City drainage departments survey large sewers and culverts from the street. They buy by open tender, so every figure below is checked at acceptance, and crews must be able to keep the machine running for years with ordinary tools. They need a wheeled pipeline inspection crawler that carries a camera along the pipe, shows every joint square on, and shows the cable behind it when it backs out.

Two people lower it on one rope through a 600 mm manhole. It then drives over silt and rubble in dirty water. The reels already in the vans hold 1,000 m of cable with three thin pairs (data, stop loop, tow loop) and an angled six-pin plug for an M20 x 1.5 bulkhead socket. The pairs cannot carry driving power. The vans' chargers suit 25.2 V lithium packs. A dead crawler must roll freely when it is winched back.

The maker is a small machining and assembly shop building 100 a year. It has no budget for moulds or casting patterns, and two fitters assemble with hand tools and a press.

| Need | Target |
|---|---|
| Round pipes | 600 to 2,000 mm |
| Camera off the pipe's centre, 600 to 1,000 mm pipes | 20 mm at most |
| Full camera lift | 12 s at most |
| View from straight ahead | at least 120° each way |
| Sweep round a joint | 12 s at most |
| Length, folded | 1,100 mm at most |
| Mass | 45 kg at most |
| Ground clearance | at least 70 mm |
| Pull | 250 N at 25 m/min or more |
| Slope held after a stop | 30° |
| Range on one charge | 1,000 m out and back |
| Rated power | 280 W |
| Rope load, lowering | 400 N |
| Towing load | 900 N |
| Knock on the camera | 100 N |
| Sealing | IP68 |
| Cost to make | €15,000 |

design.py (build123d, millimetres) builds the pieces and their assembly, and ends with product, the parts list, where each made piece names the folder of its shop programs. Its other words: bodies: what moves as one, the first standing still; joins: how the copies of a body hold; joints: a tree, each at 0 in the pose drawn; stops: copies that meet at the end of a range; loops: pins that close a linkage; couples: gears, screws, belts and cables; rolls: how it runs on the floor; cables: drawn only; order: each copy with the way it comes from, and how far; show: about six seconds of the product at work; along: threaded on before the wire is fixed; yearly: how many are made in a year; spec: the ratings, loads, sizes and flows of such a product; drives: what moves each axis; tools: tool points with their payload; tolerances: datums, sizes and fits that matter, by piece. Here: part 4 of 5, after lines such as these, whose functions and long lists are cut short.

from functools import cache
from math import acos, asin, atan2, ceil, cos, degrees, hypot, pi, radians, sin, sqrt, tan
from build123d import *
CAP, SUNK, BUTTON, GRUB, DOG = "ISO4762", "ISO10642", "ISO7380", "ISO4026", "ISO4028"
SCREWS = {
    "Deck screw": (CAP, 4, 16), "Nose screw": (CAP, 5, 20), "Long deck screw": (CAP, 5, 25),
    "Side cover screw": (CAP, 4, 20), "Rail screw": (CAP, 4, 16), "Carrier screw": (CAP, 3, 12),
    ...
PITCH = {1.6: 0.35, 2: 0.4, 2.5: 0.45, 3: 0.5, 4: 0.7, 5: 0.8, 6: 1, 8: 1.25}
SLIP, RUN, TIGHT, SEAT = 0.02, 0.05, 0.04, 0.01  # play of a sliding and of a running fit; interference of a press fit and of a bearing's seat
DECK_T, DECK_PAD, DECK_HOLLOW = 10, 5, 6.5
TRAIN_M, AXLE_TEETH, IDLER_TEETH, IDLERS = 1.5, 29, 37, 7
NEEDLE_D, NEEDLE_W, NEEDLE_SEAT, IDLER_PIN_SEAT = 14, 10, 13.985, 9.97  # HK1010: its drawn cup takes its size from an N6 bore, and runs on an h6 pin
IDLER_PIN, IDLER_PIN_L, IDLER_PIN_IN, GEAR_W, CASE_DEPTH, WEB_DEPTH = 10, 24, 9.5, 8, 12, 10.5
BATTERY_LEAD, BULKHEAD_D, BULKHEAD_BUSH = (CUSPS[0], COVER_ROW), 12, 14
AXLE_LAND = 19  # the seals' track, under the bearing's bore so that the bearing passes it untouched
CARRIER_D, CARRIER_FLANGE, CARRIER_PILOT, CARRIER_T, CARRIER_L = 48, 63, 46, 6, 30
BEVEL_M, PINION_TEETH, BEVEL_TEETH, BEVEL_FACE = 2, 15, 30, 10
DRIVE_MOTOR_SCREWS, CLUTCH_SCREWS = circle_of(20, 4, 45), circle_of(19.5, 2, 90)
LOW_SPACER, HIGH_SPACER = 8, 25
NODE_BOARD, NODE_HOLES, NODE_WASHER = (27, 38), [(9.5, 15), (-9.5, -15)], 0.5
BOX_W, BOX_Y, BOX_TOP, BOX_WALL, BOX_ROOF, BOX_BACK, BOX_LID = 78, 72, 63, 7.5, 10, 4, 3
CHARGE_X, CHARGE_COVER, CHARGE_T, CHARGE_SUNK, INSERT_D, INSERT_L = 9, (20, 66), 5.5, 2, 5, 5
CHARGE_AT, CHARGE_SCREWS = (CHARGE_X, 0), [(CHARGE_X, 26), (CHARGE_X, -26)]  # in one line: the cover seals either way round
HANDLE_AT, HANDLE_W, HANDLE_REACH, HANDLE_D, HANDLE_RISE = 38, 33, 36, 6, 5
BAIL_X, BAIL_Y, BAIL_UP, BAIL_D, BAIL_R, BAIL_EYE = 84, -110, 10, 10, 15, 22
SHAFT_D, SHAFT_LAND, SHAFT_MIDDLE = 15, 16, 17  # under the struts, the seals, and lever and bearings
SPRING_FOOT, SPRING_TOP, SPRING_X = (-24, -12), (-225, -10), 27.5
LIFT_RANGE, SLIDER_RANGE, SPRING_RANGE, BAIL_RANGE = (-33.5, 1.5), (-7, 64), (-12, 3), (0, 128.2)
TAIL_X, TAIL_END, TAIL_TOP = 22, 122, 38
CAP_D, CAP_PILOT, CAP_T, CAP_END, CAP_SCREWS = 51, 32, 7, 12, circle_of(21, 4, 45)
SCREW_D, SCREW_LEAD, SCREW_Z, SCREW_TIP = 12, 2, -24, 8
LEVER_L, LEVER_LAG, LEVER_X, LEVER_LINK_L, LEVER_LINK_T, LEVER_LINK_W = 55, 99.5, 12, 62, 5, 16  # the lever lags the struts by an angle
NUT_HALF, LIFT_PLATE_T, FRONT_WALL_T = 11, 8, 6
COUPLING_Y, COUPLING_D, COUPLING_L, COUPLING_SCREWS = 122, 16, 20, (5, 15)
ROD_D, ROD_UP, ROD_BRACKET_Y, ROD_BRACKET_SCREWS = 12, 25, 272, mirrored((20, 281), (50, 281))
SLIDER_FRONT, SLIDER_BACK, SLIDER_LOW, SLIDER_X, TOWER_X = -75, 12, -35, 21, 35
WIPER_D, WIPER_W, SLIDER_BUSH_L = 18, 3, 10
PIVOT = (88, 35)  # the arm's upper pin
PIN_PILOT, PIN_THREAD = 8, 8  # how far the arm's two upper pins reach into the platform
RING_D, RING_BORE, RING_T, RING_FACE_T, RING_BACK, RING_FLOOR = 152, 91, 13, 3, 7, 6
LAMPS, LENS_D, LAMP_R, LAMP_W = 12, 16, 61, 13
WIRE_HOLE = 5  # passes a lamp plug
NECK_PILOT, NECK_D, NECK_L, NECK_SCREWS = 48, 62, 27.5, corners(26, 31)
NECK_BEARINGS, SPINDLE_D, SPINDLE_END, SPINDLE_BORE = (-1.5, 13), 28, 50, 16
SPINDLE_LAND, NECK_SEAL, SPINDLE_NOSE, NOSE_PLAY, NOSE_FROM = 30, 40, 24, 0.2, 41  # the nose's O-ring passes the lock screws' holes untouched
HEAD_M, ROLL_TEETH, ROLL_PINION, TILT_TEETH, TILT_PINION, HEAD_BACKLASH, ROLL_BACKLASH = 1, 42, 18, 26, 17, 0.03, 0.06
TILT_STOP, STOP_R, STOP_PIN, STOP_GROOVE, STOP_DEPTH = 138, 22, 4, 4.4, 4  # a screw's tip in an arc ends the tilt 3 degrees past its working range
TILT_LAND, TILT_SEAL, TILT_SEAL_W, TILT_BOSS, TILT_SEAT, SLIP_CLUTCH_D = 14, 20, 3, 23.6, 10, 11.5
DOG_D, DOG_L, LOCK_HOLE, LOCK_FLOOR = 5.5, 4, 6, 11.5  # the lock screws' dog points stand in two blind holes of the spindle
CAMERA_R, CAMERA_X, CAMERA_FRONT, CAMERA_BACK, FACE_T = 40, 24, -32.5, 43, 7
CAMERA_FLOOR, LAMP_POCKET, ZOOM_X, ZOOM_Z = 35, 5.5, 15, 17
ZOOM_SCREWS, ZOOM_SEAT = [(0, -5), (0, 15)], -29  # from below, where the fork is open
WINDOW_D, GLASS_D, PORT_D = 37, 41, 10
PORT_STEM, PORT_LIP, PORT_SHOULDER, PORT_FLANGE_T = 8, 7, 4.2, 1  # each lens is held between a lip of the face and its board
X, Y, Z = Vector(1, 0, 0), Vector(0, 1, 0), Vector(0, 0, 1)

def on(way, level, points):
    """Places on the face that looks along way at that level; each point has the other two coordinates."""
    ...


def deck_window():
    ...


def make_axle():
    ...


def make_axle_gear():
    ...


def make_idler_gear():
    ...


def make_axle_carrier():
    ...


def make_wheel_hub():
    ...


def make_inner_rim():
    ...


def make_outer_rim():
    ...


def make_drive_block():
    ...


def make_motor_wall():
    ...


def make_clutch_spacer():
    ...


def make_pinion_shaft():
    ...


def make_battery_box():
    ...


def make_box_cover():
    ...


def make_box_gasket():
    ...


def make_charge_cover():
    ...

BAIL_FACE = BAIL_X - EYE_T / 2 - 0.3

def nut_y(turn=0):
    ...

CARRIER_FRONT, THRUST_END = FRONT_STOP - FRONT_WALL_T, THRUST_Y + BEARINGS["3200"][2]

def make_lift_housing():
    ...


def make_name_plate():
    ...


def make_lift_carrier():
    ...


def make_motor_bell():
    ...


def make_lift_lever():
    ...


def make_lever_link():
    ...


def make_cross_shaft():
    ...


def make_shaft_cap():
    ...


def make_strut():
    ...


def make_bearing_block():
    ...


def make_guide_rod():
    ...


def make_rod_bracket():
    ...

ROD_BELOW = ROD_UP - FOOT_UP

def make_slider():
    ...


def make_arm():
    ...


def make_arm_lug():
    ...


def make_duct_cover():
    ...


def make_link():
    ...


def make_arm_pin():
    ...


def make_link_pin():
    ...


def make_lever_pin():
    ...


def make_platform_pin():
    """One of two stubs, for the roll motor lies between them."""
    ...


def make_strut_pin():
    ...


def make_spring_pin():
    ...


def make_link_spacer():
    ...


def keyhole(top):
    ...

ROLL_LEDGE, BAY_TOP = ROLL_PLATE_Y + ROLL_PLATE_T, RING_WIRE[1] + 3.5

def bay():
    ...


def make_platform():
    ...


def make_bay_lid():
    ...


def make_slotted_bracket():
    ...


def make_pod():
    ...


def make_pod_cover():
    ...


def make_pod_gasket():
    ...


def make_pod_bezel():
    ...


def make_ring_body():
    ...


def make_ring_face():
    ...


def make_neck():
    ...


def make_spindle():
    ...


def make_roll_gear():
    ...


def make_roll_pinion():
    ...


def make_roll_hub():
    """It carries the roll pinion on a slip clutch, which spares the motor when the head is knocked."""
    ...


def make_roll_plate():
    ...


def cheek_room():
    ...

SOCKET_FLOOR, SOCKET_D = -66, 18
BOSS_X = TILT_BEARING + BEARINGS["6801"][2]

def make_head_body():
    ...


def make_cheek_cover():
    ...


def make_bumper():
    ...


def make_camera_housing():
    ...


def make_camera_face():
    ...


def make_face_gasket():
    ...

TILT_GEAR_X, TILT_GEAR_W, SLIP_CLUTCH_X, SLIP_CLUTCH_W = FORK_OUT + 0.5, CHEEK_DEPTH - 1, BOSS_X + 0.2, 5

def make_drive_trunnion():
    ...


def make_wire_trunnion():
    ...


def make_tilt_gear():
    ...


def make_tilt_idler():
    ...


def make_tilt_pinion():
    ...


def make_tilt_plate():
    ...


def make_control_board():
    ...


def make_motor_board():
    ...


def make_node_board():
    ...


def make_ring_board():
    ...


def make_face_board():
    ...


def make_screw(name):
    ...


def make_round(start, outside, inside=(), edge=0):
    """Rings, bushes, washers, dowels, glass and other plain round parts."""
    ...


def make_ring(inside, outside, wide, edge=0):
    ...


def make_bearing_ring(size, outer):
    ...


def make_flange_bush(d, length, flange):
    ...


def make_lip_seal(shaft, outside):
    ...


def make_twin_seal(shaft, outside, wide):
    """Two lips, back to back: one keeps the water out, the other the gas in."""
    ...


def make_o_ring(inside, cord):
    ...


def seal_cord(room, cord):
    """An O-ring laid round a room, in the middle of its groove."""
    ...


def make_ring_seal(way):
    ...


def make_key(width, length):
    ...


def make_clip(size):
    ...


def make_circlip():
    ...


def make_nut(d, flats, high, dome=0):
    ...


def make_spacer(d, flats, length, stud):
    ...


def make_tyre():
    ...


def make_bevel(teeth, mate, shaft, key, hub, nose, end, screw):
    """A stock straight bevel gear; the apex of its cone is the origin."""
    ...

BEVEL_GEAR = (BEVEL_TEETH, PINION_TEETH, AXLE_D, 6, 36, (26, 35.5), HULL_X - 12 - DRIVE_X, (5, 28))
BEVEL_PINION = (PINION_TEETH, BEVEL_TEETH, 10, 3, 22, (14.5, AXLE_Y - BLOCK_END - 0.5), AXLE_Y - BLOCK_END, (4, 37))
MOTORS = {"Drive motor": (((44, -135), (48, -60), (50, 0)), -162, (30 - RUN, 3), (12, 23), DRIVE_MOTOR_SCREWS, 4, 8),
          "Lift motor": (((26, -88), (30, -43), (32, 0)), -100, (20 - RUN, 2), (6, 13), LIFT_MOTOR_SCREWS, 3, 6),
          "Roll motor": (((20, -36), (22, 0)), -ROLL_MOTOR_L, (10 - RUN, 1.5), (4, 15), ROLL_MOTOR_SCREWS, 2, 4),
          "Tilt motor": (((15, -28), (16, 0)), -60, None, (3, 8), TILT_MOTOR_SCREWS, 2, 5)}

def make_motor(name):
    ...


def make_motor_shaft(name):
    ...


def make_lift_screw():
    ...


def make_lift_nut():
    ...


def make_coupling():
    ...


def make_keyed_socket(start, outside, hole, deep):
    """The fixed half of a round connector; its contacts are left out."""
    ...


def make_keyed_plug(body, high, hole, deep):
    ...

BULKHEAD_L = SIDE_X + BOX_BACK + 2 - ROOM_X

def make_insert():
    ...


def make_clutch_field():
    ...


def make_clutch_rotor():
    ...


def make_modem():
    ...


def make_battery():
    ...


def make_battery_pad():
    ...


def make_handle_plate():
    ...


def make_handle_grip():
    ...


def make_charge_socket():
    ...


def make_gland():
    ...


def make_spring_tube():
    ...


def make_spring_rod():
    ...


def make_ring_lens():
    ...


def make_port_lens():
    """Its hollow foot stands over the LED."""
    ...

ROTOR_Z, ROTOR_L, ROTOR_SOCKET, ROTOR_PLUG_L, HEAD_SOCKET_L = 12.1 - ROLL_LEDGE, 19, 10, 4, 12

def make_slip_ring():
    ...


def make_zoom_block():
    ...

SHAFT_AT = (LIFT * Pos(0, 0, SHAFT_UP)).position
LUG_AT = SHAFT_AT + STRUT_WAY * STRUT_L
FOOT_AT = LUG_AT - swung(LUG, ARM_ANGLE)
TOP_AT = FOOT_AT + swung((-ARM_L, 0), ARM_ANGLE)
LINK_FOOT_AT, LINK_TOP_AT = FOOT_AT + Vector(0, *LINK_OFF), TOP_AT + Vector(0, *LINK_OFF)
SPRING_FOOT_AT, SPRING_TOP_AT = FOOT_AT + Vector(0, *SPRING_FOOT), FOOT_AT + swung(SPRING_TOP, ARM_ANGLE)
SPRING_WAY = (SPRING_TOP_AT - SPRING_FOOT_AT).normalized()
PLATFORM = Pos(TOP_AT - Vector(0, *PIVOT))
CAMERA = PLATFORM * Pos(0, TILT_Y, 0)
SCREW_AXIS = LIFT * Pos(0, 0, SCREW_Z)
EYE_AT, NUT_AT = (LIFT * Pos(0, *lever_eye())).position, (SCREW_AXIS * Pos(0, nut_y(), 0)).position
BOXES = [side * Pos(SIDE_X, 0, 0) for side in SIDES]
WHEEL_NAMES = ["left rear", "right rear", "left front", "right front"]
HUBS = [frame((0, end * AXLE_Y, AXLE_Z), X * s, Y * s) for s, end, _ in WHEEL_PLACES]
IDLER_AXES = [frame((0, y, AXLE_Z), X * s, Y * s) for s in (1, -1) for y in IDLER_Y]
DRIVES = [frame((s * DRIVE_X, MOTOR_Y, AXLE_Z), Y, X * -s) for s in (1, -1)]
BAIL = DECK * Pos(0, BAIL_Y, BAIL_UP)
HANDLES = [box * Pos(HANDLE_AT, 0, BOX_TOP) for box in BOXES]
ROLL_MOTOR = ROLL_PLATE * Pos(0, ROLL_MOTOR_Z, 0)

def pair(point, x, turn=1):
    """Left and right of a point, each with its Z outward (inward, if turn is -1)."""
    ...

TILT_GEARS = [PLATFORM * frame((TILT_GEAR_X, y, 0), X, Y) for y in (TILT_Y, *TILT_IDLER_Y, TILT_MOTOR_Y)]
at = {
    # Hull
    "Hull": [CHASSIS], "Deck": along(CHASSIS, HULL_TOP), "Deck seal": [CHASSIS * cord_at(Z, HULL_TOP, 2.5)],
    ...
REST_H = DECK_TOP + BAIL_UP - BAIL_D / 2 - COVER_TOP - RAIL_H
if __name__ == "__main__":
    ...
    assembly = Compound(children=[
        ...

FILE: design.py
        *[place * make_ring(0, 14, REST_H, 0.5) for place in at["Bail rest"]],  # Bail rest
        *[place * make_axle() for place in at["Axle"]],  # Axle
        *[place * make_axle_gear() for place in at["Axle gear"]],  # Axle gear
        *[place * make_key(6, 14) for place in at["Axle key"]],  # Axle key
        *[place * make_bearing_ring("6004", True) for place in at["Axle bearing outer ring"]],  # Axle bearing outer ring
        *[place * make_bearing_ring("6004", False) for place in at["Axle bearing inner ring"]],  # Axle bearing inner ring
        *[place * make_axle_carrier() for place in at["Axle carrier"]],  # Axle carrier
        *[place * make_screw("Carrier screw") for place in at["Carrier screw"]],  # Carrier screw
        *[place * make_o_ring(CARRIER_PILOT, 1.5) for place in at["Carrier O-ring"]],  # Carrier O-ring
        *[place * make_lip_seal(AXLE_LAND, 35) for place in at["Axle seal"]],  # Axle seal
        *[place * make_ring(0, IDLER_PIN, IDLER_PIN_L, 0.8) for place in at["Idler pin"]],  # Idler pin
        *[place * make_idler_gear() for place in at["Idler gear"]],  # Idler gear
        *[place * make_ring(IDLER_PIN + SLIP, NEEDLE_D, NEEDLE_W, 0.3) for place in at["Idler bearing"]],  # Idler bearing
        *[place * make_wheel_hub() for place in at["Wheel hub"]],  # Wheel hub
        *[place * make_key(5, 22) for place in at["Hub key"]],  # Hub key
        *[place * make_ring(6.6, 22, 2) for place in at["Axle washer"]],  # Axle washer
        *[place * make_screw("Axle screw") for place in at["Axle screw"]],  # Axle screw
        *[place * make_tyre() for place in at["Tyre"]],  # Tyre
        *[place * make_outer_rim() for place in at["Outer rim"]],  # Outer rim
        *[place * make_inner_rim() for place in at["Inner rim"]],  # Inner rim
        *[place * make_screw("Wheel screw") for place in at["Wheel screw"]],  # Wheel screw
        *[place * make_screw("Rim bolt") for place in at["Rim bolt"]],  # Rim bolt
        *[place * make_nut(6, 10, 4.8, 12) for place in at["Rim nut"]],  # Rim nut
        *[place * make_drive_block() for place in at["Drive block"]],  # Drive block
        *[place * make_motor_wall() for place in at["Motor wall"]],  # Motor wall
        *[place * make_ring(0, 4, 10, 0.4) for place in at["Wall dowel"]],  # Wall dowel
        *[place * make_screw("Drive block screw") for place in at["Drive block screw"]],  # Drive block screw
        *[place * make_screw("Motor wall screw") for place in at["Motor wall screw"]],  # Motor wall screw
        *[place * make_motor("Drive motor") for place in at["Drive motor"]],  # Drive motor
        *[place * make_motor_shaft("Drive motor") for place in at["Drive motor shaft"]],  # Drive motor shaft
        *[place * make_screw("Drive motor screw") for place in at["Drive motor screw"]],  # Drive motor screw
        *[place * make_clutch_field() for place in at["Clutch field"]],  # Clutch field
        *[place * make_clutch_rotor() for place in at["Clutch rotor"]],  # Clutch rotor
        *[place * make_clutch_spacer() for place in at["Clutch spacer"]],  # Clutch spacer
        *[place * make_screw("Clutch screw") for place in at["Clutch screw"]],  # Clutch screw
        *[place * make_pinion_shaft() for place in at["Pinion shaft"]],  # Pinion shaft
        *[place * make_key(4, 14) for place in at["Clutch key"]],  # Clutch key
        *[place * make_key(3, 18) for place in at["Pinion key"]],  # Pinion key
        *[place * make_bearing_ring("6201", True) for place in at["Pinion bearing outer ring"]],  # Pinion bearing outer ring
        *[place * make_bearing_ring("6201", False) for place in at["Pinion bearing inner ring"]],  # Pinion bearing inner ring
        *[place * make_bevel(*BEVEL_PINION) for place in at["Bevel pinion"]],  # Bevel pinion
        *[place * make_screw("Bevel pinion set screw") for place in at["Bevel pinion set screw"]],  # Bevel pinion set screw
        *[place * make_bevel(*BEVEL_GEAR) for place in at["Bevel gear"]],  # Bevel gear
        *[place * make_key(6, 14) for place in at["Bevel key"]],  # Bevel key
        *[place * make_screw("Bevel gear set screw") for place in at["Bevel gear set screw"]],  # Bevel gear set screw
        *[place * make_spacer(3, 5.5, LOW_SPACER, 6) for place in at["Low spacer"]],  # Low spacer
        *[place * make_spacer(3, 5.5, HIGH_SPACER, 6) for place in at["High spacer"]],  # High spacer
        *[place * make_motor_board() for place in at["Motor board"]],  # Motor board
        *[place * make_control_board() for place in at["Control board"]],  # Control board
        *[place * make_screw("Board screw") for place in at["Board screw"]],  # Board screw
        *[place * make_modem() for place in at["Modem"]],  # Modem
        *[place * make_screw("Modem screw") for place in at["Modem screw"]],  # Modem screw
        *[place * make_ring(0, 4, 7) for place in at["Hall switch"]],  # Hall switch
        *[place * make_ring(0, 4, 2) for place in at["Magnet"]],  # Magnet
        *[place * make_ring(0, 3, 2) for place in at["Roll magnet"]],  # Roll magnet
        *[place * make_ring(0, 8, 10) for place in at["Strut magnet"]],  # Strut magnet
        *[place * make_battery_box() for place in at["Battery box"]],  # Battery box
        *[place * make_box_gasket() for place in at["Box gasket"]],  # Box gasket
        *[place * make_box_cover() for place in at["Box cover"]],  # Box cover
        *[place * make_screw("Box cover screw") for place in at["Box cover screw"]],  # Box cover screw
        *[place * make_ring(5.5, 10, 1.5) for place in at["Box seal washer"]],  # Box seal washer
        *[place * make_screw("Box screw") for place in at["Box screw"]],  # Box screw
        *[place * make_screw("Box lip screw") for place in at["Box lip screw"]],  # Box lip screw
        *[place * make_screw("Box top screw") for place in at["Box top screw"]],  # Box top screw
        *[place * make_battery() for place in at["Battery"]],  # Battery
        *[place * make_battery_pad() for place in at["Battery pad"]],  # Battery pad
        *[place * make_keyed_socket(-4, ((16, 0), (BULKHEAD_D - RUN, BULKHEAD_L)), 8, 9) for place in at["Battery socket"]],  # Battery socket
        *[place * make_round(-BOX_BACK, ((BULKHEAD_BUSH + 0.2, 0), (17, 1.5)), ((BULKHEAD_D - 0.3, 1.5),)) for place in at["Battery socket bush"]],  # Battery socket bush
        *[place * make_keyed_plug(16, 7.9, 8, 9) for place in at["Battery plug"]],  # Battery plug
        *[place * make_o_ring(BULKHEAD_D, 1.5) for place in at["Battery lead O-ring"]],  # Battery lead O-ring
        *[place * make_charge_socket() for place in at["Charge socket"]],  # Charge socket
        *[place * make_ring(5.5, 10, 1.5) for place in at["Test plug washer"]],  # Test plug washer
        *[place * make_screw("Test plug") for place in at["Test plug"]],  # Test plug
        *[place * make_o_ring(13, 2) for place in at["Charge O-ring"]],  # Charge O-ring
        *[place * make_charge_cover() for place in at["Charge cover"]],  # Charge cover
        *[place * make_insert() for place in at["Thread insert"]],  # Thread insert
        *[place * make_screw("Charge cover screw") for place in at["Charge cover screw"]],  # Charge cover screw
        *[place * make_handle_plate() for place in at["Handle plate"]],  # Handle plate
        *[place * make_handle_grip() for place in at["Handle grip"]],  # Handle grip
        *[place * make_screw("Handle screw") for place in at["Handle screw"]],  # Handle screw
        *[place * make_lift_housing() for place in at["Lift housing"]],  # Lift housing
        *[place * seal_cord(deck_window(), 2) for place in at["Housing seal"]],  # Housing seal
        *[place * make_screw("Housing screw") for place in at["Housing screw"]],  # Housing screw
        *[place * make_name_plate() for place in at["Name plate"]],  # Name plate
        *[place * make_screw("Name plate screw") for place in at["Name plate screw"]],  # Name plate screw
        *[place * make_gland() for place in at["Cable gland"]],  # Cable gland
        *[place * make_lift_carrier() for place in at["Lift carrier"]],  # Lift carrier
        *[place * make_ring(0, 4, 10, 0.4) for place in at["Lift dowel"]],  # Lift dowel
        *[place * make_screw("Lift carrier screw") for place in at["Lift carrier screw"]],  # Lift carrier screw
        *[place * make_lift_screw() for place in at["Lift screw"]],  # Lift screw
        *[place * make_lift_nut() for place in at["Lift nut"]],  # Lift nut
        *[place * make_flange_bush(SCREW_TIP, FRONT_WALL_T, 15) for place in at["Screw bush"]],  # Screw bush
        *[place * make_ring(10.1, 16, 1) for place in at["Thrust shim"]],  # Thrust shim
        *[place * make_nut(10, 16, 5) for place in at["Thrust nut"]],  # Thrust nut
        *[place * make_bearing_ring("3200", True) for place in at["Thrust bearing outer ring"]],  # Thrust bearing outer ring
        *[place * make_bearing_ring("3200", False) for place in at["Thrust bearing inner ring"]],  # Thrust bearing inner ring
        *[place * make_coupling() for place in at["Coupling"]],  # Coupling

        *[place * make_screw("Coupling set screw") for place in at["Coupling set screw"]],  # Coupling set screw
        *[place * make_motor_bell() for place in at["Motor bell"]],  # Motor bell
        *[place * make_screw("Motor bell screw") for place in at["Motor bell screw"]],  # Motor bell screw
        *[place * make_motor("Lift motor") for place in at["Lift motor"]],  # Lift motor
        *[place * make_motor_shaft("Lift motor") for place in at["Lift motor shaft"]],  # Lift motor shaft
        *[place * make_screw("Lift motor screw") for place in at["Lift motor screw"]],  # Lift motor screw
        *[place * make_lever_link() for place in at["Lever link"]],  # Lever link
        *[place * make_flange_bush(8, LEVER_LINK_T + 1, 15) for place in at["Lever bush"]],  # Lever bush
        *[place * make_lever_pin() for place in at["Lever pin"]],  # Lever pin
        *[place * make_clip(6) for place in at["Lever clip"]],  # Lever clip
        *[place * make_lift_lever() for place in at["Lift lever"]],  # Lift lever
        *[place * make_cross_shaft() for place in at["Cross shaft"]],  # Cross shaft
        *[place * make_key(5, 22) for place in at["Lever key"]],  # Lever key
        *[place * make_key(5, 12) for place in at["Strut key"]],  # Strut key
        *[place * make_shaft_cap() for place in at["Shaft cap"]],  # Shaft cap
        *[place * make_o_ring(CAP_PILOT, 1.5) for place in at["Cap O-ring"]],  # Cap O-ring
        *[place * make_screw("Shaft cap screw") for place in at["Shaft cap screw"]],  # Shaft cap screw
        *[place * make_twin_seal(SHAFT_LAND, 26, 7) for place in at["Shaft seal"]],  # Shaft seal
        *[place * make_bearing_ring("6803", True) for place in at["Shaft bearing outer ring"]],  # Shaft bearing outer ring
        *[place * make_bearing_ring("6803", False) for place in at["Shaft bearing inner ring"]],  # Shaft bearing inner ring
        *[place * make_strut() for place in at["Strut"]],  # Strut
        *[place * make_screw("Pinch screw") for place in at["Pinch screw"]],  # Pinch screw
        *[place * make_bearing_block() for place in at["Bearing block"]],  # Bearing block
        *[place * make_flange_bush(12, 10, 20) for place in at["Block bush"]],  # Block bush
        *[place * make_guide_rod() for place in at["Guide rod"]],  # Guide rod
        *[place * make_rod_bracket() for place in at["Rod bracket"]],  # Rod bracket
        *[place * make_screw("Rod set screw") for place in at["Rod set screw"]],  # Rod set screw
        *[place * make_slider() for place in at["Slider"]],  # Slider
        *[place * make_ring(ROD_D + RUN, ROD_D + 2, SLIDER_BUSH_L) for place in at["Slider bush"]],  # Slider bush
        *[place * make_twin_seal(ROD_D - SLIP, WIPER_D, WIPER_W) for place in at["Rod wiper"]],  # Rod wiper
        *[place * make_arm() for place in at["Arm"]],  # Arm
        *[place * make_arm_lug() for place in at["Arm lug"]],  # Arm lug
        *[place * make_screw("Lug screw") for place in at["Lug screw"]],  # Lug screw
        *[place * make_duct_cover() for place in at["Duct cover"]],  # Duct cover
        *[place * make_screw("Duct cover screw") for place in at["Duct cover screw"]],  # Duct cover screw
        *[place * make_flange_bush(10, 10, 18) for place in at["Arm bush"]],  # Arm bush
        *[place * make_arm_pin() for place in at["Arm pin"]],  # Arm pin
        *[place * make_platform_pin() for place in at["Platform pin"]],  # Platform pin
        *[place * make_clip(7) for place in at["Arm clip"]],  # Arm clip
        *[place * make_flange_bush(8, 14, 15) for place in at["Strut bush"]],  # Strut bush
        *[place * make_strut_pin() for place in at["Strut pin"]],  # Strut pin
        *[place * make_clip(6) for place in at["Strut clip"]],  # Strut clip
        *[place * make_link() for place in at["Link"]],  # Link
        *[place * make_flange_bush(8, 9, 15) for place in at["Link bush"]],  # Link bush
        *[place * make_link_pin() for place in at["Link pin"]],  # Link pin
        *[place * make_link_spacer() for place in at["Link spacer"]],  # Link spacer
        *[place * make_ring(8.1, 14, 1) for place in at["Link washer"]],  # Link washer
        *[place * make_clip(6) for place in at["Link clip"]],  # Link clip
        *[place * make_spring_tube() for place in at["Gas spring tube"]],  # Gas spring tube
        *[place * make_spring_rod() for place in at["Gas spring rod"]],  # Gas spring rod
        *[place * make_spring_pin() for place in at["Spring pin"]],  # Spring pin
        *[place * make_platform() for place in at["Platform"]],  # Platform
        *[place * seal_cord(keyhole(BAY_TOP), 1.5) for place in at["Platform seal"]],  # Platform seal
        *[place * seal_cord(bay(), 1.5) for place in at["Bay seal"]],  # Bay seal
        *[place * make_bay_lid() for place in at["Bay lid"]],  # Bay lid
        *[place * make_screw("Bay lid screw") for place in at["Bay lid screw"]],  # Bay lid screw
        *[place * make_slotted_bracket() for place in at["Slotted bracket"]],  # Slotted bracket
        *[place * make_screw("Bracket screw") for place in at["Bracket screw"]],  # Bracket screw
        *[place * make_pod() for place in at["Pod"]],  # Pod
        *[place * make_screw("Pod screw") for place in at["Pod screw"]],  # Pod screw
        *[place * make_pod_gasket() for place in at["Pod gasket"]],  # Pod gasket
        *[place * make_pod_cover() for place in at["Pod cover"]],  # Pod cover
        *[place * make_screw("Pod cover screw") for place in at["Pod cover screw"]],  # Pod cover screw
        *[place * make_pod_bezel() for place in at["Pod bezel"]],  # Pod bezel
        *[place * make_screw("Bezel screw") for place in at["Bezel screw"]],  # Bezel screw
        *[place * make_ring(0, 23.9, 2) for place in at["Pod glass"]],  # Pod glass
        *[place * make_ring(0, 23.9, 40, 0.5) for place in at["Rear camera"]],  # Rear camera
        *[place * make_o_ring(20, 2) for place in at["Rear camera O-ring"]],  # Rear camera O-ring
        *[place * make_o_ring(6, 1.5) for place in at["Pod lead O-ring"]],  # Pod lead O-ring
        *[place * make_round(-RING_FLOOR, ((WIRE_HOLE + 0.2, 0), (WIRE_HOLE + 1, 0.6)), ((3, 0.6),)) for place in at["Wire grommet"]],  # Wire grommet
        *[place * make_ring_body() for place in at["Ring body"]],  # Ring body
        *[place * make_ring_seal(1) for place in at["Outer ring seal"]],  # Outer ring seal
        *[place * make_ring_seal(-1) for place in at["Inner ring seal"]],  # Inner ring seal
        *[place * make_ring_face() for place in at["Ring face"]],  # Ring face
        *[place * make_ring_lens() for place in at["Ring lens"]],  # Ring lens
        *[place * make_o_ring(LENS_D, 1.5) for place in at["Ring lens O-ring"]],  # Ring lens O-ring
        *[place * make_screw("Ring screw") for place in at["Ring screw"]],  # Ring screw
        *[place * make_ring_board() for place in at["Ring board"]],  # Ring board
        *[place * make_screw("Lamp board screw") for place in at["Lamp board screw"]],  # Lamp board screw
        *[place * make_neck() for place in at["Neck"]],  # Neck
        *[place * make_o_ring(NECK_PILOT, 1.5) for place in at["Neck O-ring"]],  # Neck O-ring
        *[place * make_screw("Neck screw") for place in at["Neck screw"]],  # Neck screw
        *[place * make_twin_seal(SPINDLE_LAND, NECK_SEAL, 7) for place in at["Neck seal"]],  # Neck seal
        *[place * make_bearing_ring("6805", True) for place in at["Neck bearing outer ring"]],  # Neck bearing outer ring
        *[place * make_bearing_ring("6805", False) for place in at["Neck bearing inner ring"]],  # Neck bearing inner ring
        *[place * make_spindle() for place in at["Spindle"]],  # Spindle
        *[place * make_o_ring(21.5, 1.5) for place in at["Spindle O-ring"]],  # Spindle O-ring
        *[place * make_keyed_socket(-HEAD_SOCKET_L, ((SPINDLE_BORE - RUN, 0),), 11, 8) for place in at["Head socket"]],  # Head socket
        *[place * make_keyed_plug(SOCKET_D - RUN, 6, 11, 8) for place in at["Head plug"]],  # Head plug
        *[place * make_circlip() for place in at["Spindle circlip"]],  # Spindle circlip
        *[place * make_key(4, 8) for place in at["Roll key"]],  # Roll key
        *[place * make_roll_gear() for place in at["Roll gear"]],  # Roll gear
        *[place * make_roll_pinion() for place in at["Roll pinion"]],  # Roll pinion
        *[place * make_roll_hub() for place in at["Roll pinion hub"]],  # Roll pinion hub
        *[place * make_screw("Gear set screw") for place in at["Gear set screw"]],  # Gear set screw
        *[place * make_roll_plate() for place in at["Roll plate"]],  # Roll plate
        *[place * make_ring(0, 3, 8, 0.3) for place in at["Roll dowel"]],  # Roll dowel
        *[place * make_screw("Roll plate screw") for place in at["Roll plate screw"]],  # Roll plate screw
        *[place * make_motor("Roll motor") for place in at["Roll motor"]],  # Roll motor
        *[place * make_motor_shaft("Roll motor") for place in at["Roll motor shaft"]],  # Roll motor shaft
        *[place * make_screw("Small motor screw") for place in at["Small motor screw"]],  # Small motor screw
        *[place * make_slip_ring() for place in at["Slip ring"]],  # Slip ring
        *[place * make_keyed_socket(0, ((7, 2), (5, 9), (ROTOR_SOCKET, ROTOR_L)), 7, 6) for place in at["Slip ring rotor"]],  # Slip ring rotor
        *[place * make_ring(ROTOR_SOCKET - 0.2, SPINDLE_BORE + 0.3, 4, 0.8) for place in at["Rotor driver"]],  # Rotor driver
        *[place * make_keyed_plug(12, ROTOR_PLUG_L, 7 + RUN + TIGHT, 6) for place in at["Rotor plug"]],  # Rotor plug
        *[place * make_screw("Slip ring screw") for place in at["Slip ring screw"]],  # Slip ring screw
        *[place * make_node_board() for place in at["Node board"]],  # Node board
        *[place * make_ring(2.2, 5, NODE_WASHER) for place in at["Node washer"]],  # Node washer
        *[place * make_screw("Node screw") for place in at["Node screw"]],  # Node screw
        *[place * make_head_body() for place in at["Head body"]],  # Head body
        *[place * make_screw("Head lock screw") for place in at["Head lock screw"]],  # Head lock screw
        *[place * make_screw("Collar screw") for place in at["Collar screw"]],  # Collar screw
        *[place * make_screw("Tilt stop screw") for place in at["Tilt stop screw"]],  # Tilt stop screw
        *[place * make_cheek_cover() for place in at["Cheek cover"]],  # Cheek cover
        *[place * seal_cord(cheek_room(), 1.5) for place in at["Cheek seal"]],  # Cheek seal
        *[place * make_screw("Cheek screw") for place in at["Cheek screw"]],  # Cheek screw
        *[place * make_bumper() for place in at["Bumper"]],  # Bumper
        *[place * make_screw("Bumper screw") for place in at["Bumper screw"]],  # Bumper screw
        *[place * make_tilt_plate() for place in at["Tilt plate"]],  # Tilt plate
        *[place * make_motor("Tilt motor") for place in at["Tilt motor"]],  # Tilt motor
        *[place * make_motor_shaft("Tilt motor") for place in at["Tilt motor shaft"]],  # Tilt motor shaft
        *[place * make_tilt_gear() for place in at["Tilt gear"]],  # Tilt gear
        *[place * make_ring(TILT_SEAT - TIGHT, SLIP_CLUTCH_D + TIGHT, SLIP_CLUTCH_W) for place in at["Slip clutch"]],  # Slip clutch
        *[place * make_tilt_idler() for place in at["Tilt idler"]],  # Tilt idler
        *[place * make_tilt_pinion() for place in at["Tilt pinion"]],  # Tilt pinion
        *[place * make_ring(0, 4, 10, 0.4) for place in at["Tilt idler pin"]],  # Tilt idler pin
        *[place * make_bearing_ring("6801", True) for place in at["Tilt bearing outer ring"]],  # Tilt bearing outer ring
        *[place * make_bearing_ring("6801", False) for place in at["Tilt bearing inner ring"]],  # Tilt bearing inner ring
        *[place * make_twin_seal(TILT_LAND, TILT_SEAL, TILT_SEAL_W) for place in at["Tilt seal"]],  # Tilt seal
        *[place * make_camera_housing() for place in at["Camera housing"]],  # Camera housing
        *[place * make_drive_trunnion() for place in at["Drive trunnion"]],  # Drive trunnion
        *[place * make_wire_trunnion() for place in at["Wire trunnion"]],  # Wire trunnion
        *[place * make_round(CAMERA_X - 6 - BOSS_X, ((7, 0), (10, 0.6)), ((5.5, 0.6),)) for place in at["Trunnion grommet"]],  # Trunnion grommet
        *[place * make_zoom_block() for place in at["Zoom block"]],  # Zoom block
        *[place * make_screw("Zoom block screw") for place in at["Zoom block screw"]],  # Zoom block screw
        *[place * make_face_board() for place in at["Face board"]],  # Face board
        *[place * make_ring(2.2, 5, 0.3) for place in at["Zoom seal washer"]],  # Zoom seal washer
        *[place * make_face_gasket() for place in at["Face gasket"]],  # Face gasket
        *[place * make_camera_face() for place in at["Camera face"]],  # Camera face
        *[place * make_ring(0, GLASS_D, 3) for place in at["Window"]],  # Window
        *[place * make_port_lens() for place in at["Port lens"]],  # Port lens
        *[place * make_o_ring(PORT_STEM, 1.5) for place in at["Port O-ring"]],  # Port O-ring
        *[place * make_screw("Face screw") for place in at["Face screw"]],  # Face screw
    ])


# ---------------------------------------------------------------- what each piece is made of, or bought as
def copies(*names, share=(0, 1)):
    """The copies of these pieces; share (k, n) takes the k-th of n equal shares of each."""
    k, n = share
    return [f"{name}-{i + 1}" for name in names for i in range(k * len(at[name]) // n, (k + 1) * len(at[name]) // n)]


def some(name, *numbers):
    return [f"{name}-{n}" for n in numbers]


def thread(male, d, start, end, pitch=None):
    """A thread between two points, or between two levels on Z."""
    start, end = [(0, 0, p) if isinstance(p, (int, float)) else p for p in (start, end)]
    return {"male": male, "d": d, "pitch": pitch or PITCH[d], "from": list(start), "to": list(end)}


def threads_in(places, d, depth, pitch=None):
    return [thread(False, d, p.position, (p * Pos(0, 0, -depth)).position, pitch) for p in places]


ALU, SHEET_ALU, STAINLESS, SHEET_STAINLESS = "aluminium 6061-T6", "aluminium 5052-H32", "stainless steel 303", "stainless steel 304"
BLACK, GREY = "black anodised", "#35373b anodised"
MADE = [
    (ALU, BLACK, ["Hull", "Deck", "Side cover", "Rail", "Mirrored rail", "Tail shelf", "Inner rim", "Battery box", "Charge cover", "Lift housing",
                  "Strut", "Bearing block", "Rod bracket", "Slider", "Arm", "Arm lug", "Platform", "Pod", "Pod cover", "Ring body", "Neck"]),
    (ALU, GREY, ["Head body", "Cheek cover", "Camera housing"]),
    (ALU, "aluminium", ["Outer rim", "Wheel hub", "Axle carrier", "Drive block", "Motor wall", "Lift carrier", "Motor bell", "Clutch spacer"]),
    ("aluminium 7075-T6", "aluminium", ["Lift lever"]),
    (SHEET_ALU, BLACK, ["Box cover", "Duct cover", "Slotted bracket", "Ring face", "Bay lid"]),
    (SHEET_ALU, "aluminium", ["Name plate", "Link", "Lever link", "Roll plate", "Tilt plate"]),
    (STAINLESS, "stainless steel", ["Bail block", "Bail pivot", "Grab rail", "Grab post", "Shaft cap", "Arm pin", "Platform pin", "Lever pin", "Strut pin",
                                    "Spring pin", "Link spacer", "Camera face"]),
    (STAINLESS, "chrome", ["Guide rod"]),
    ("stainless steel 420", "stainless steel", ["Axle", "Cross shaft", "Spindle", "Drive trunnion", "Wire trunnion"]),  # hardened and ground where seals run
    ("stainless steel 420", "stainless steel", ["Bail", "Link pin", "Roll pinion hub"]),  # the bail is bent soft, then hardened
    (SHEET_STAINLESS, "stainless steel", ["Pod bezel"]),
    ("alloy steel 42CrMo4", "steel", ["Axle gear", "Idler gear", "Pinion shaft"]),
    ("brass C360", "brass", ["Roll gear", "Roll pinion", "Tilt gear", "Tilt idler", "Tilt pinion"]),
    ("rubber NBR", "black rubber", ["Box gasket", "Pod gasket", "Face gasket"]),
    ("PA12", "black plastic", ["Bumper"]),
    ("FR4", "green plastic", ["Control board", "Motor board", "Node board", "Ring board", "Face board"]),
]
pieces = {name: {"folder": name.lower().replace(" ", "_"), "material": material, "finish": finish} for material, finish, names in MADE for name in names}
for name, planned in {"Guide rod": [thread(True, 8, -2.5, -12)], "Lift housing": threads_in(on(Y, TAIL_END, [(0, ROD_UP)]), 8, 13),
                      "Bail pivot": [thread(True, 5, -1.6, -7)], "Bail block": threads_in(on(X, BAIL_FACE, [(0, BAIL_UP)]), 5, 8),
                      "Spring pin": [thread(True, 6, -2, -8)], "Slider": threads_in(pair((0, *SPRING_FOOT), SLIDER_X), 6, 9.5),
                      "Platform pin": [thread(True, 6, -PIN_PILOT - 2, -PIN_PILOT - PIN_THREAD)], "Platform": threads_in(pair((0, *PIVOT), TOWER_X - PIN_PILOT), 6, 9.5),
                      "Arm": threads_in(pair((0, *SPRING_TOP), SLIDER_X), 6, 9.5)}.items():
    pieces[name]["threads"] = planned

BEARING_SIZES = {"Axle": "6004", "Pinion": "6201", "Shaft": "6803", "Neck": "6805", "Tilt": "6801"}
STANDARD = {**{name: f"{kind} M{d}x{length}" for name, (kind, d, length) in SCREWS.items() if kind != DOG},
            **{f"{name} bearing {ring} ring": f"BEARING {size}" for name, size in BEARING_SIZES.items() for ring in ("outer", "inner")},
            "Deck dowel": "ISO2338 4x10", "Tilt idler pin": "ISO2338 4x10", "Lift dowel": "ISO2338 4x10", "Rim nut": "DIN1587 M6", "Thrust nut": "ISO4035 M10x1",
            "Wall dowel": "ISO2338 4x10", "Roll dowel": "ISO2338 3x8", "Charge O-ring": "ORING 13x2", "Ring lens O-ring": "ORING 16x1.5", "Port O-ring": "ORING 8x1.5",
            "Zoom seal washer": "NYLON M2", "Arm clip": "DIN6799 7", "Strut clip": "DIN6799 6", "Link clip": "DIN6799 6", "Lever clip": "DIN6799 6",
            "Carrier O-ring": "ORING 46x1.5", "Cap O-ring": "ORING 32x1.5", "Neck O-ring": "ORING 48x1.5", "Spindle O-ring": "ORING 21.5x1.5",
            "Battery lead O-ring": "ORING 12x1.5", "Pod lead O-ring": "ORING 6x1.5", "Rear camera O-ring": "ORING 20x2", "Strut magnet": "MAGNET 8x10",
            "Magnet": "MAGNET 4x2", "Roll magnet": "MAGNET 3x2", "Cable gland": "GLAND M12", "Charge socket": "JACK 5.5x2.1"}
pieces |= {name: {"bought": size} for name, size in STANDARD.items()}
for name in [*SCREWS.keys() & STANDARD.keys(), "Rim nut", "Arm clip", "Strut clip", "Link clip", "Lever clip"]:
    pieces[name]["finish"] = "stainless steel"
pieces["Cable gland"]["finish"] = "chrome"


def buy(names, sold_as, material, finish, grams=None, threads=None):
    for name, weight in zip(*[v if isinstance(v, tuple) else (v,) for v in (names, grams)]):
        pieces[name] = {"bought": sold_as, "material": material, "finish": finish} | ({"grams": weight} if weight else {})
    if threads:
        pieces[names[0] if isinstance(names, tuple) else names]["threads"] = threads


NBR, BRIGHT, POLYMER = ("rubber NBR", "black rubber"), ("stainless steel 304", "stainless steel"), ("acetal (POM)", "dark grey plastic")
STEEL, BRASS, GLASS, POTTED = ("steel C45", "steel"), ("brass C360", "brass"), ("glass", "clear"), ("PA6", "black plastic")
for name, sold_as in {"Deck seal": "O-ring, NBR, 2.5 mm cord", "Side cover seal": "O-ring, NBR, 2 mm cord", "Housing seal": "O-ring, NBR, 2 mm cord",
                      **dict.fromkeys(("Platform seal", "Cheek seal", "Bay seal", "Outer ring seal", "Inner ring seal"), "O-ring, NBR, 1.5 mm cord"),
                      "Rotor driver": "rubber ring 10x16x4, NBR", "Axle seal": "lip seal 19x35x7, NBR, stainless spring",
                      "Shaft seal": "twin lip seal 16x26x7, NBR, stainless springs", "Neck seal": "twin lip seal 30x40x7, NBR, stainless springs",
                      "Tilt seal": "twin lip seal 14x20x3, NBR", "Rod wiper": "wiper seal 12x18x3, NBR", "Bail rest": "rubber buffer 14 mm",
                      "Wire grommet": "split sleeve grommet for a 5 mm hole", "Trunnion grommet": "sleeve grommet 5.5x7x15",
                      "Battery socket bush": "sealing grommet 12x14, NBR"}.items():
    buy(name, sold_as, *NBR)
for name, size in {"Axle key": "6x6x14", "Bevel key": "6x6x14", "Clutch key": "4x4x14", "Pinion key": "3x3x18", "Lever key": "5x5x22", "Roll key": "4x4x8"}.items():
    buy(name, f"parallel key DIN 6885 A {size}", *STEEL)
for name, size in {"Hub key": "5x5x22", "Strut key": "5x5x12"}.items():
    buy(name, f"parallel key DIN 6885 A {size}, stainless", *BRIGHT)
for name, size in {"Block bush": "12x14x10", "Arm bush": "10x12x10", "Strut bush": "8x10x14", "Link bush": "8x10x9"}.items():
    buy(name, f"polymer flange bush {size}", *POLYMER)
buy("Slider bush", "polymer plain bush 12x14x10", *POLYMER)
for name in ("Lever bush", "Screw bush"):
    buy(name, "flange bush 8x10x6, sintered bronze", "sintered bronze", "bronze")
buy("Idler bearing", "drawn cup needle roller bearing HK1010", *STEEL, 4)
buy("Idler pin", "hardened and ground dowel pin 10x24, tolerance h6", *STEEL)
buy("Spindle circlip", "circlip DIN 471 25x1.2", "spring steel", "blackened steel")
pieces["Spindle circlip"]["flexible"] = True
buy("Head lock screw", "set screw with dog point ISO 4028 M8x20, stainless", *BRIGHT, threads=[thread(True, 8, 0, DOG_L - SCREWS["Head lock screw"][2])])
buy(("Thrust bearing outer ring", "Thrust bearing inner ring"), "double row angular contact ball bearing 3200, 10x30x14", *STEEL, (35, 16))
buy(("Lift screw", "Lift nut"), "lead screw Tr12x2, ends machined, with bronze trunnion nut", *STEEL, (None, None), [thread(True, 10, THRUST_END, COUPLING_Y - 1, 1)])
pieces["Lift nut"] |= {"material": "phosphor bronze", "finish": "bronze"}
buy("Coupling", "rigid shaft coupling 16x20, bores 6 and 8, for M4 set screws", *STEEL, threads=threads_in(on(X, COUPLING_D / 2, [(0, z) for z in COUPLING_SCREWS]), 4, 4.5))
buy("Thrust shim", "shim ring DIN 988 10x16x1", *STEEL)
buy("Link washer", "shim ring DIN 988 8x14x1, stainless", *BRIGHT)
buy("Slip clutch", "tolerance ring 10x5 as a torque limiter, slips at 0.6 N m", *BRIGHT)
buy("Thread insert", "threaded insert M3 in M5, 5 long, stainless", *BRIGHT, threads=[thread(True, INSERT_D, 0, -INSERT_L), thread(False, 3, 0, -INSERT_L)])
buy("Tyre", "pneumatic tyre 4.10/3.50-4 with tube and bent valve", "rubber NR", "black rubber", 750)
buy("Axle washer", "washer ISO 7094 M6, stainless", *BRIGHT)
for name in ("Box seal washer", "Test plug washer"):
    buy(name, "bonded seal washer M5", *BRIGHT)
buy("Node washer", "nylon washer M2, 0.5 mm", "PA6", "white plastic")
for name, (d, length, stud) in {"Low spacer": (3, LOW_SPACER, 6), "High spacer": (3, HIGH_SPACER, 6)}.items():
    buy(name, f"hexagon spacer M{d}x{length}, male and female", *BRASS, threads=[thread(True, d, 0, -stud), thread(False, d, length, length - min(length - 1, 7))])
for name, (teeth, *_, hub, _, _, (d, z)) in {"Bevel gear": BEVEL_GEAR, "Bevel pinion": BEVEL_PINION}.items():
    buy(name, f"straight bevel gear, module 2, {teeth} teeth, hardened", *STEEL, threads=threads_in(on(Y, hub / 2, [(0, z)]), d, hub / 2 - (10 if teeth > 20 else 5)))
for name, (sold_as, grams) in {"Drive motor": ("brushed DC planetary gear motor 24 V 100 W, 3000 rpm, 40:1, with encoder and spring-applied brake 24 V 5 W, 0.3 N m", (1320, 30)),
                               "Lift motor": ("brushed DC planetary gear motor 24 V 15 W, 5000 rpm, 51:1, 6 mm shaft with flat, with encoder", (320, 5)),
                               "Roll motor": ("brushed DC planetary gear motor 12 V 3 W, 6000 rpm, 370:1, with encoder", (110, 2)),
                               "Tilt motor": ("brushed DC planetary gear motor 12 V 2 W, 8000 rpm, 850:1, with encoder", (50, 1))}.items():
    buy((name, f"{name} shaft"), sold_as, *STEEL, grams, threads_in(on(Z, 0, MOTORS[name][4]), *MOTORS[name][5:]))
buy(("Clutch field", "Clutch rotor"), "electromagnetic tooth clutch 24 V 6 W, 20 N m", *STEEL, (120, 130), threads_in(on(Z, 0, CLUTCH_SCREWS), 3, 8))
# The gas springs carry a quarter of the arm and take up its play. They stand on the slider: stronger ones would cock it on its rod and lose their gain in friction.
buy(("Gas spring tube", "Gas spring rod"), "gas spring 5/12, nitrided, 180 N", "steel C45", "blackened steel", (70, 15))
buy(("Handle plate", "Handle grip"), "folding chest handle, stainless, 72 mm", *BRIGHT, (35, 40))
buy(("Slip ring", "Slip ring rotor"), "capsule slip ring 12.4 mm, 12 ways, 2 A, with a keyed socket on its rotor", *POTTED, (8, 3))
buy("Rotor plug", "round push-fit plug 12 mm, 5 contacts and 1 coaxial, keyed", *POTTED, 2)
buy("Battery", "lithium-ion pack 25.2 V 10 Ah with 15 A fuse, protection board and thermistor; charge port behind a 3 A fuse and a blocking diode", "ABS", "blue plastic", 1350)
buy("Battery pad", "foam pad 110x30x15", "foam", "black foam")
buy("Battery socket", "potted bulkhead socket 12 mm, 2 poles, 15 A, keyed, with XT30 pigtail", *POTTED, 10)
buy("Battery plug", "angled plug, 2 poles, 15 A, keyed", *POTTED, 5)
buy("Head socket", "round socket 16 mm, 5 contacts and 1 coaxial, keyed", *POTTED, 3)
buy("Head plug", "round plug 18 mm, 5 contacts and 1 coaxial, keyed", *POTTED, 3)
buy("Pod feed-through", "potted cable feed-through 6 mm, 4 cores", *POTTED, 2)
buy("Modem", "two-wire Ethernet modem 12 V 3 W with video encoder", ALU, "aluminium", 70)
buy("Hall switch", "Hall switch, 4 mm barrel, 3 to 5.5 V", *POTTED, 1)
buy("Power button", "latching push switch IP68, M12x1, 36 V 3 A", *BRIGHT, 45, [thread(True, 12, 0, -DECK_T, 1)])
buy("Tail socket", "bulkhead socket IP68, M20x1.5, 6 pins, keyed, sunk, for an angled plug", *BRIGHT, 70, [thread(True, 20, 0, -22, 1.5)])
buy("Fill valve", "nitrogen fill valve M8 with cap and face seal", *BRIGHT, 15, [thread(True, 8, 0, -10)])
buy("Tow eye", "eye bolt DIN 580 M8, stainless, shank cut to 11", *BRIGHT, 55, [thread(True, 8, 0, -11)])
buy("Zoom block", "10x zoom camera block, 1/2.8 inch, 12 V 3 W", "ABS", "black plastic", 110, threads_in(on(-Z, -ZOOM_Z, ZOOM_SCREWS), 2, 5.5))
buy("Rear camera", "barrel camera 24 mm with LEDs, 1080p, 12 V 1.5 W", ALU, "black plastic", 30)
buy("Window", "toughened glass disc 41x3", *GLASS)
buy("Pod glass", "toughened glass disc 24x2", *GLASS)
buy("Ring lens", "LED lens 16 mm with flange", "acrylic", "#e6e9ee plastic")
buy("Port lens", "LED lens 8 mm with flange and foot", "acrylic", "clear")

# ---------------------------------------------------------------- what moves as one
WHEEL_PARTS = ["Axle", "Axle gear", "Axle key", "Axle bearing inner ring", "Wheel hub", "Hub key", "Axle washer", "Axle screw", "Tyre", "Outer rim",
               "Inner rim", "Wheel screw", "Rim bolt", "Rim nut"]
PINION_PARTS = ["Drive motor shaft", "Clutch spacer", "Clutch rotor", "Pinion shaft", "Clutch key", "Pinion key", "Pinion bearing inner ring", "Bevel pinion", "Bevel pinion set screw"]
POD_PARTS = ["Pod", "Pod screw", "Pod gasket", "Pod cover", "Pod cover screw", "Pod bezel", "Bezel screw", "Pod glass", "Rear camera",
             "Rear camera O-ring", "Pod lead O-ring"]
PIN_PARTS = ["Arm clip", "Link pin", "Link spacer", "Link washer", "Link clip"]
SIDE_NAMES = ["left", "right"]
WHEEL_JOINTS = [f"{name} wheel" for name in WHEEL_NAMES]
IDLER_JOINTS = [f"{side} idler {k + 1}" for side in SIDE_NAMES for k in range(IDLERS)]
CHARGE_JOINTS = [[f"{side} charge screw {n}" for n in (1, 2)] for side in SIDE_NAMES]
FIRST, SECOND = (0, 2), (1, 2)

bodies = {"frame": ["Hull-1"]}
for k, name in enumerate(WHEEL_JOINTS):
    bodies[name] = copies(*WHEEL_PARTS, share=(k, 4)) + (copies("Bevel gear", "Bevel key", "Bevel gear set screw", share=(k, 2)) if k < 2 else [])
for k, name in enumerate(IDLER_JOINTS):
    bodies[name] = copies("Idler gear", "Idler bearing", share=(k, 2 * IDLERS))
for k, side in enumerate(SIDE_NAMES):
    bodies[f"{side} pinion"] = copies(*PINION_PARTS, share=(k, 2))
    bodies[f"{side} link"] = some("Link", k + 1) + some("Link bush", k + 1, k + 3)
    bodies[f"{side} lever link"] = some("Lever link", k + 1) + some("Lever bush", k + 1, k + 3)
    bodies[f"{side} spring tube"] = some("Gas spring tube", k + 1)
    bodies[f"{side} spring rod"] = some("Gas spring rod", k + 1)
    bodies[f"{side} handle"] = some("Handle grip", k + 1)
    bodies[f"{side} charge cover"] = copies("Charge cover", share=(k, 2))
    bodies |= {name: [copy] for name, copy in zip(CHARGE_JOINTS[k], copies("Charge cover screw", share=(k, 2)))}
bodies |= {
    "bail": ["Bail-1"],
    "lift screw": copies("Lift screw", "Thrust bearing inner ring", "Thrust shim", "Thrust nut", "Coupling", "Coupling set screw", "Lift motor shaft"),
    "lift nut": ["Lift nut-1"] + copies("Lever clip", share=SECOND),
    "crank": copies("Cross shaft", "Lift lever", "Lever key", "Lever pin", "Strut key", "Shaft bearing inner ring", "Strut", "Pinch screw", "Strut bush", "Strut magnet")
             + copies("Lever clip", share=FIRST),
    "slider": copies("Slider", "Slider bush", "Rod wiper", "Arm pin") + copies(*PIN_PARTS, "Spring pin", share=FIRST) + ["Magnet-1"],
    "arm": copies("Arm", "Arm lug", "Lug screw", "Duct cover", "Duct cover screw", "Arm bush", "Strut pin", "Strut clip") + some("Spring pin", 3, 4),
    "platform": copies("Platform", "Platform seal", "Slotted bracket", "Bracket screw", "Ring body", "Ring face", "Ring lens", "Ring screw", "Ring board",
                       "Outer ring seal", "Inner ring seal", "Ring lens O-ring", "Roll dowel",
                       "Neck", "Neck O-ring", "Neck screw", "Neck seal", "Neck bearing outer ring", "Roll plate", "Roll plate screw", "Roll motor", "Slip ring",
                       "Slip ring screw", "Wire grommet", "Platform pin", "Bay seal", "Bay lid", "Bay lid screw")
                + copies(*POD_PARTS, "Node board", "Node washer", "Node screw", share=FIRST) + copies(*PIN_PARTS, share=SECOND)
                + ["Pod feed-through-1", "Cable gland-2", "Hall switch-3", "Fill valve-3"] + some("Lamp board screw", 1, 2, 3, 4) + some("Small motor screw", 1, 2),
    "roll pinion": ["Roll pinion-1", "Roll pinion hub-1", "Slip clutch-2", "Roll motor shaft-1", "Gear set screw-2"],
    "head": copies("Head body", "Spindle", "Spindle O-ring", "Roll gear", "Roll magnet", "Neck bearing inner ring", "Slip ring rotor", "Head lock screw", "Cheek cover",
                   "Cheek seal", "Cheek screw", "Bumper", "Bumper screw", "Tilt plate", "Tilt motor", "Tilt idler pin", "Tilt bearing outer ring", "Tilt seal",
                   "Tilt stop screw", "Collar screw", "Head socket", "Head plug", "Spindle circlip", "Roll key", "Rotor driver", "Rotor plug")
            + copies("Node board", "Node washer", "Node screw", share=SECOND) + ["Gear set screw-1", "Fill valve-2", "Hall switch-4"] + some("Small motor screw", 3, 4, 5, 6),
    "front tilt idler": ["Tilt idler-1"], "rear tilt idler": ["Tilt idler-2"], "tilt pinion": ["Tilt pinion-1", "Tilt motor shaft-1"],
    "camera": copies("Camera housing", "Drive trunnion", "Wire trunnion", "Trunnion grommet", "Tilt gear", "Tilt bearing inner ring", "Zoom block", "Zoom block screw",
                     "Zoom seal washer", "Face board", "Face gasket", "Camera face", "Window", "Port lens", "Port O-ring", "Face screw") + ["Magnet-2", "Slip clutch-1"] + some("Lamp board screw", 5, 6),
}


def seated(name, hosts, how="press", numbers=None):
    """Joins of each copy to its host; hosts is a piece whose copies share them out, or a list of copies."""
    guests = some(name, *numbers) if numbers else copies(name)
    hosts = copies(hosts) if isinstance(hosts, str) else hosts
    return [[guest, hosts[k * len(hosts) // len(guests)], how] for k, guest in enumerate(guests)]


# Bearing bores, dowels, bushes and lip seals are drawn at their nominal sizes; their makers' tolerances give the interference
# Glue is epoxy on magnets, switches, connectors and feed-throughs, silicone on glass, retaining compound on the tilt pinion, and tape on pads and buffers.
joins = [
    *seated("Deck dowel", "Hull"), *seated("Idler pin", "Hull"), *seated("Idler bearing", "Idler gear"),
    *seated("Axle bearing outer ring", "Hull", numbers=(1, 3, 5, 7)), *seated("Axle bearing outer ring", "Axle carrier", numbers=(2, 4, 6, 8)),
    *seated("Axle bearing inner ring", "Axle"), *seated("Axle seal", "Axle carrier"),
    *seated("Pinion bearing outer ring", "Drive block"), *seated("Pinion bearing inner ring", "Pinion shaft"),
    *seated("Thrust bearing outer ring", "Lift carrier"), *seated("Thrust bearing inner ring", "Lift screw"), *seated("Screw bush", "Lift carrier"),
    *seated("Lift dowel", "Lift housing"), *seated("Lever bush", 2 * copies("Lever link")), *seated("Lever clip", ["Lever pin-1", "Lift nut-1"], "snap"),
    *seated("Rod wiper", "Slider"), *seated("Trunnion grommet", "Wire trunnion"), *seated("Tilt seal", "Head body"), *seated("Slip clutch", ["Drive trunnion-1", "Roll pinion hub-1"]),
    *seated("Tilt gear", ["Slip clutch-1"]), *seated("Roll pinion", ["Slip clutch-2"]),
    *seated("Head socket", "Spindle", "glue"), *seated("Head plug", "Head body", "glue"), *seated("Battery socket bush", "Battery box"),
    *seated("Shaft bearing outer ring", "Shaft cap"), *seated("Shaft bearing inner ring", "Cross shaft"), *seated("Shaft seal", "Shaft cap"),
    *seated("Block bush", "Bearing block"), *seated("Slider bush", "Slider"), *seated("Arm bush", "Arm"), *seated("Strut bush", "Strut"),
    *seated("Link bush", 2 * copies("Link")), *seated("Neck bearing outer ring", "Neck"), *seated("Neck bearing inner ring", "Spindle"), *seated("Neck seal", "Neck"),
    *seated("Tilt bearing outer ring", "Head body"), *seated("Tilt bearing inner ring", ["Drive trunnion-1", "Wire trunnion-1"]),
    *seated("Drive trunnion", "Camera housing"), *seated("Wire trunnion", "Camera housing"), *seated("Tilt idler pin", "Head body"), *seated("Tilt pinion", "Tilt motor shaft", "glue"),
    *seated("Pod feed-through", ["Platform-1", "Tail shelf-1", "Hull-1"], "glue"), *seated("Battery socket", "Hull", "glue"),
    *seated("Wire grommet", ["Ring body-1", "Roll plate-1"]), *seated("Arm clip", 2 * copies("Arm pin") + copies("Platform pin"), "snap"),
    *seated("Link clip", "Link pin", "snap"), *seated("Strut clip", "Strut pin", "snap"),
    *seated("Hall switch", ["Deck-1", "Deck-1", "Roll plate-1", "Head body-1"], "glue"), *seated("Magnet", ["Slider-1", "Camera housing-1"], "glue"),
    *seated("Roll magnet", "Roll gear", "glue"), *seated("Wall dowel", "Drive block"), *seated("Roll dowel", "Platform"),
    *seated("Window", "Camera face", "glue"), *seated("Pod glass", "Pod", "glue"), *seated("Battery pad", "Battery box", "glue"),
    *seated("Spindle circlip", "Spindle", "snap"), *seated("Rotor driver", "Slip ring rotor"), *seated("Rotor plug", "Slip ring rotor"),
    *seated("Bail rest", ["Rail-1", "Mirrored rail-2"], "glue"), *seated("Strut magnet", ["Strut-1"], "glue"),
]


# ---------------------------------------------------------------- axes
def joint(name, base, point, axis, kind="hinge", moves=None, **more):
    point = point.position if isinstance(point, Location) else point
    return {"name": name, "type": kind, "on": base, "moves": moves or name, "at": list(point), "axis": list(axis), **more}


def couple(follows, drive, ratio, *between):
    return {"follows": follows, "drive": drive, "ratio": ratio, "between": list(between)}


def loop(first, second, point):
    return {"between": [first, second], "at": list(point), "axis": list(X)}


NUT_RANGE = [nut_y(turn) - nut_y() for turn in LIFT_RANGE]

joints = [
    *[joint(name, "frame", place, X) for name, place in zip(WHEEL_JOINTS + IDLER_JOINTS, HUBS + IDLER_AXES)],
    *[joint(f"{side} pinion", "frame", place, Y) for side, place in zip(SIDE_NAMES, DRIVES)],
    joint("lift", "frame", NUT_AT, Y, "slide", moves="lift nut", range=NUT_RANGE), joint("lift screw", "frame", SCREW_AXIS, Y), joint("crank", "frame", SHAFT_AT, X),
    *[joint(f"{side} lever link", "crank", EYE_AT, X) for side in SIDE_NAMES],
    joint("arm", "crank", LUG_AT, X), joint("slider", "frame", FOOT_AT + Z * ROD_BELOW, Y, "slide", range=list(SLIDER_RANGE)), joint("platform", "arm", TOP_AT, X),
    *[joint(f"{side} link", "slider", LINK_FOOT_AT, X) for side in SIDE_NAMES],
    *[joint(f"{side} spring tube", "slider", SPRING_FOOT_AT, X) for side in SIDE_NAMES],
    *[joint(f"{side} spring rod", f"{side} spring tube", place, SPRING_WAY, "slide", range=list(SPRING_RANGE)) for side, place in zip(SIDE_NAMES, at["Gas spring tube"])],
    joint("head roll", "platform", PLATFORM, Y, moves="head"), joint("roll pinion", "platform", ROLL_MOTOR, Y),
    joint("head tilt", "head", CAMERA, X, moves="camera", range=[-TILT_STOP, TILT_STOP]),
    *[joint(name, "head", place, X) for name, place in zip(("front tilt idler", "rear tilt idler", "tilt pinion"), TILT_GEARS[1:])],
    joint("bail", "frame", BAIL, X, range=list(BAIL_RANGE), holds_by="hand"),
    *[joint(f"{side} handle", "frame", place * Pos(0, 0, HANDLE_RISE), Y * -s, range=[0, 90], holds_by="hand") for side, place, s in zip(SIDE_NAMES, HANDLES, (1, -1))],
]
SCREWED_OUT = 360 * 30 / PITCH[3]
for k, (side, names) in enumerate(zip(SIDE_NAMES, CHARGE_JOINTS)):  # to charge a pack, two screws and its cover come off
    joints += [joint(name, "frame", place, Z, "screw", pitch=PITCH[3], range=[0, SCREWED_OUT], comes_out=True) for name, place in zip(names, at["Charge cover screw"][2 * k:])]
    joints += [joint(f"{side} charge cover", "frame", BOXES[k] * Pos(*CHARGE_AT, BOX_TOP), Z, "slide", range=[0, 12], comes_out=True,
                     after=dict.fromkeys(names, SCREWED_OUT), holds_by="hand")]
loops = [loop("arm", "slider", FOOT_AT), *[loop(f"{side} link", "platform", LINK_TOP_AT) for side in SIDE_NAMES],
         *[loop(f"{side} spring rod", "arm", SPRING_TOP_AT) for side in SIDE_NAMES], *[loop(f"{side} lever link", "lift nut", NUT_AT) for side in SIDE_NAMES]]
stops = [*[{"joint": "lift", "at": end, "between": ["Lift nut-1", "Lift carrier-1"]} for end in NUT_RANGE],
         *[{"joint": "head tilt", "at": end, "between": ["Camera housing-1", "Tilt stop screw-1"]} for end in (-TILT_STOP, TILT_STOP)]]
couples = [couple("lift screw", "lift", -360 / SCREW_LEAD, "Lift screw-1", "Lift nut-1") | {"unit": True},
           couple("roll pinion", "head roll", -ROLL_TEETH / ROLL_PINION, "Roll pinion-1", "Roll gear-1"),
           couple("front tilt idler", "head tilt", -1, "Tilt idler-1", "Tilt gear-1"), couple("rear tilt idler", "front tilt idler", -1, "Tilt idler-2", "Tilt idler-1"),
           couple("tilt pinion", "rear tilt idler", -TILT_TEETH / TILT_PINION, "Tilt pinion-1", "Tilt idler-2")]
for k, (side, s) in enumerate(zip(SIDE_NAMES, (1, -1))):
    train = [(WHEEL_JOINTS[k], f"Axle gear-{k + 1}", AXLE_TEETH),
             *[(IDLER_JOINTS[i], f"Idler gear-{i + 1}", IDLER_TEETH) for i in range(k * IDLERS, (k + 1) * IDLERS)][::-1],
             (WHEEL_JOINTS[k + 2], f"Axle gear-{k + 3}", AXLE_TEETH)]
    couples += [couple(b[0], a[0], -a[2] / b[2], b[1], a[1]) for a, b in zip(train, train[1:])]
    couples += [couple(f"{side} pinion", WHEEL_JOINTS[k], s * BEVEL_TEETH / PINION_TEETH, f"Bevel pinion-{k + 1}", f"Bevel gear-{k + 1}")]


def drive(name, motor, k, rated, peak, speed, brake=False):
    return {"joint": name, "by": [f"{motor}-{k}", f"{motor} shaft-{k}"], "rated": rated, "peak": peak, "speed": speed, "brake": brake}


# The wheels pull 250 N at 29 m/min with 17 of their 18 N m. The lift's 900 N are 45 N m at the struts; weight and the slider's friction take 29 N m, and 39 in grit.
# The driver's current limit sets the peak of the lift, the slip clutches those of roll and tilt. The lift's screw locks itself, and the head's gearboxes
# hold by their drag. Each wheel motor's brake holds 24 N m at its wheels; a slope of 35 degrees asks 14.
drives = [*[drive(WHEEL_JOINTS[k], "Drive motor", k + 1, 18, 32, 225, brake=True) for k in range(2)], drive("lift", "Lift motor", 1, 900, 1250, 3.3),
          drive("head roll", "Roll motor", 1, 1, 1.4, 40), drive("head tilt", "Tilt motor", 1, 0.45, 0.6, 35)]


# ---------------------------------------------------------------- order of assembly
def place_of(copy):
    name, number = copy.rsplit("-", 1)
    return at[name][int(number) - 1]


def rounded(vector):
    return [round(c, 4) + 0 for c in vector]


def put(what, *moves):
    """One step; the moves lead from the place outward."""
    what = [what] if isinstance(what, str) else what
    if len(moves) > 1:
        return [{"put": what, "path": [rounded(move) for move in moves]}]
    return [{"put": what} | ({"from": rounded(moves[0].normalized()), "travel": round(moves[0].length, 1)} if moves else {})]


def own(copy, way):
    """A direction of a copy's own, in the product."""
    place = place_of(copy)
    return (place * Pos(way)).position - place.position


def fit(what, travel=60, way=Z):
    """Copies that come along an axis of their own; those from one side go in one step."""
    sides = {}
    for copy in copies(what) if isinstance(what, str) else what:
        sides.setdefault(tuple(rounded(own(copy, way))), []).append(copy)
    return [step for side, group in sides.items() for step in put(group, Vector(side) * travel)]


def aside(name, steps, *moves):
    return [{"group": name, "steps": steps}, *put(f"@{name}", *moves)]


def bearing(name, number, *moves):
    return put([f"{name} bearing {ring} ring-{number}" for ring in ("outer", "inner")], *moves)


def pod_steps(k):
    one = lambda name: copies(name, share=(k, 2))
    return [*put(one("Pod")), *fit(one("Rear camera O-ring"), 90), *fit(one("Rear camera"), 90), *fit(one("Pod glass")), *fit(one("Pod bezel")), *fit(one("Bezel screw")),
            *fit(one("Pod gasket")), *fit(one("Pod cover")), *fit(one("Pod cover screw")), *fit(one("Pod lead O-ring"))]


OUT, UP = [X, -X], Z * 120
order = put("Hull-1") + fit("Idler pin") + fit("Deck dowel") + fit("Battery socket", -50) + fit("Battery lead O-ring")
for k, name in enumerate(WHEEL_NAMES):
    out, n = OUT[k % 2], k + 1
    order += bearing("Axle", 2 * k + 1, out * 40)
    order += aside(f"{name} axle", put(f"Axle-{n}") + fit([f"Axle key-{n}"]), out * 80) + put(f"Axle gear-{n}", out * 100)
    if k < 2:
        order += put(f"Bevel key-{n}", own(f"Bevel key-{n}", Z * 8), UP) + put(f"Bevel gear-{n}", out * -32, UP) + fit([f"Bevel gear set screw-{n}"], 80)
for k, name in enumerate(IDLER_JOINTS):
    order += aside(name, put(f"Idler gear-{k + 1}") + fit([f"Idler bearing-{k + 1}"]), OUT[k // IDLERS] * 100)
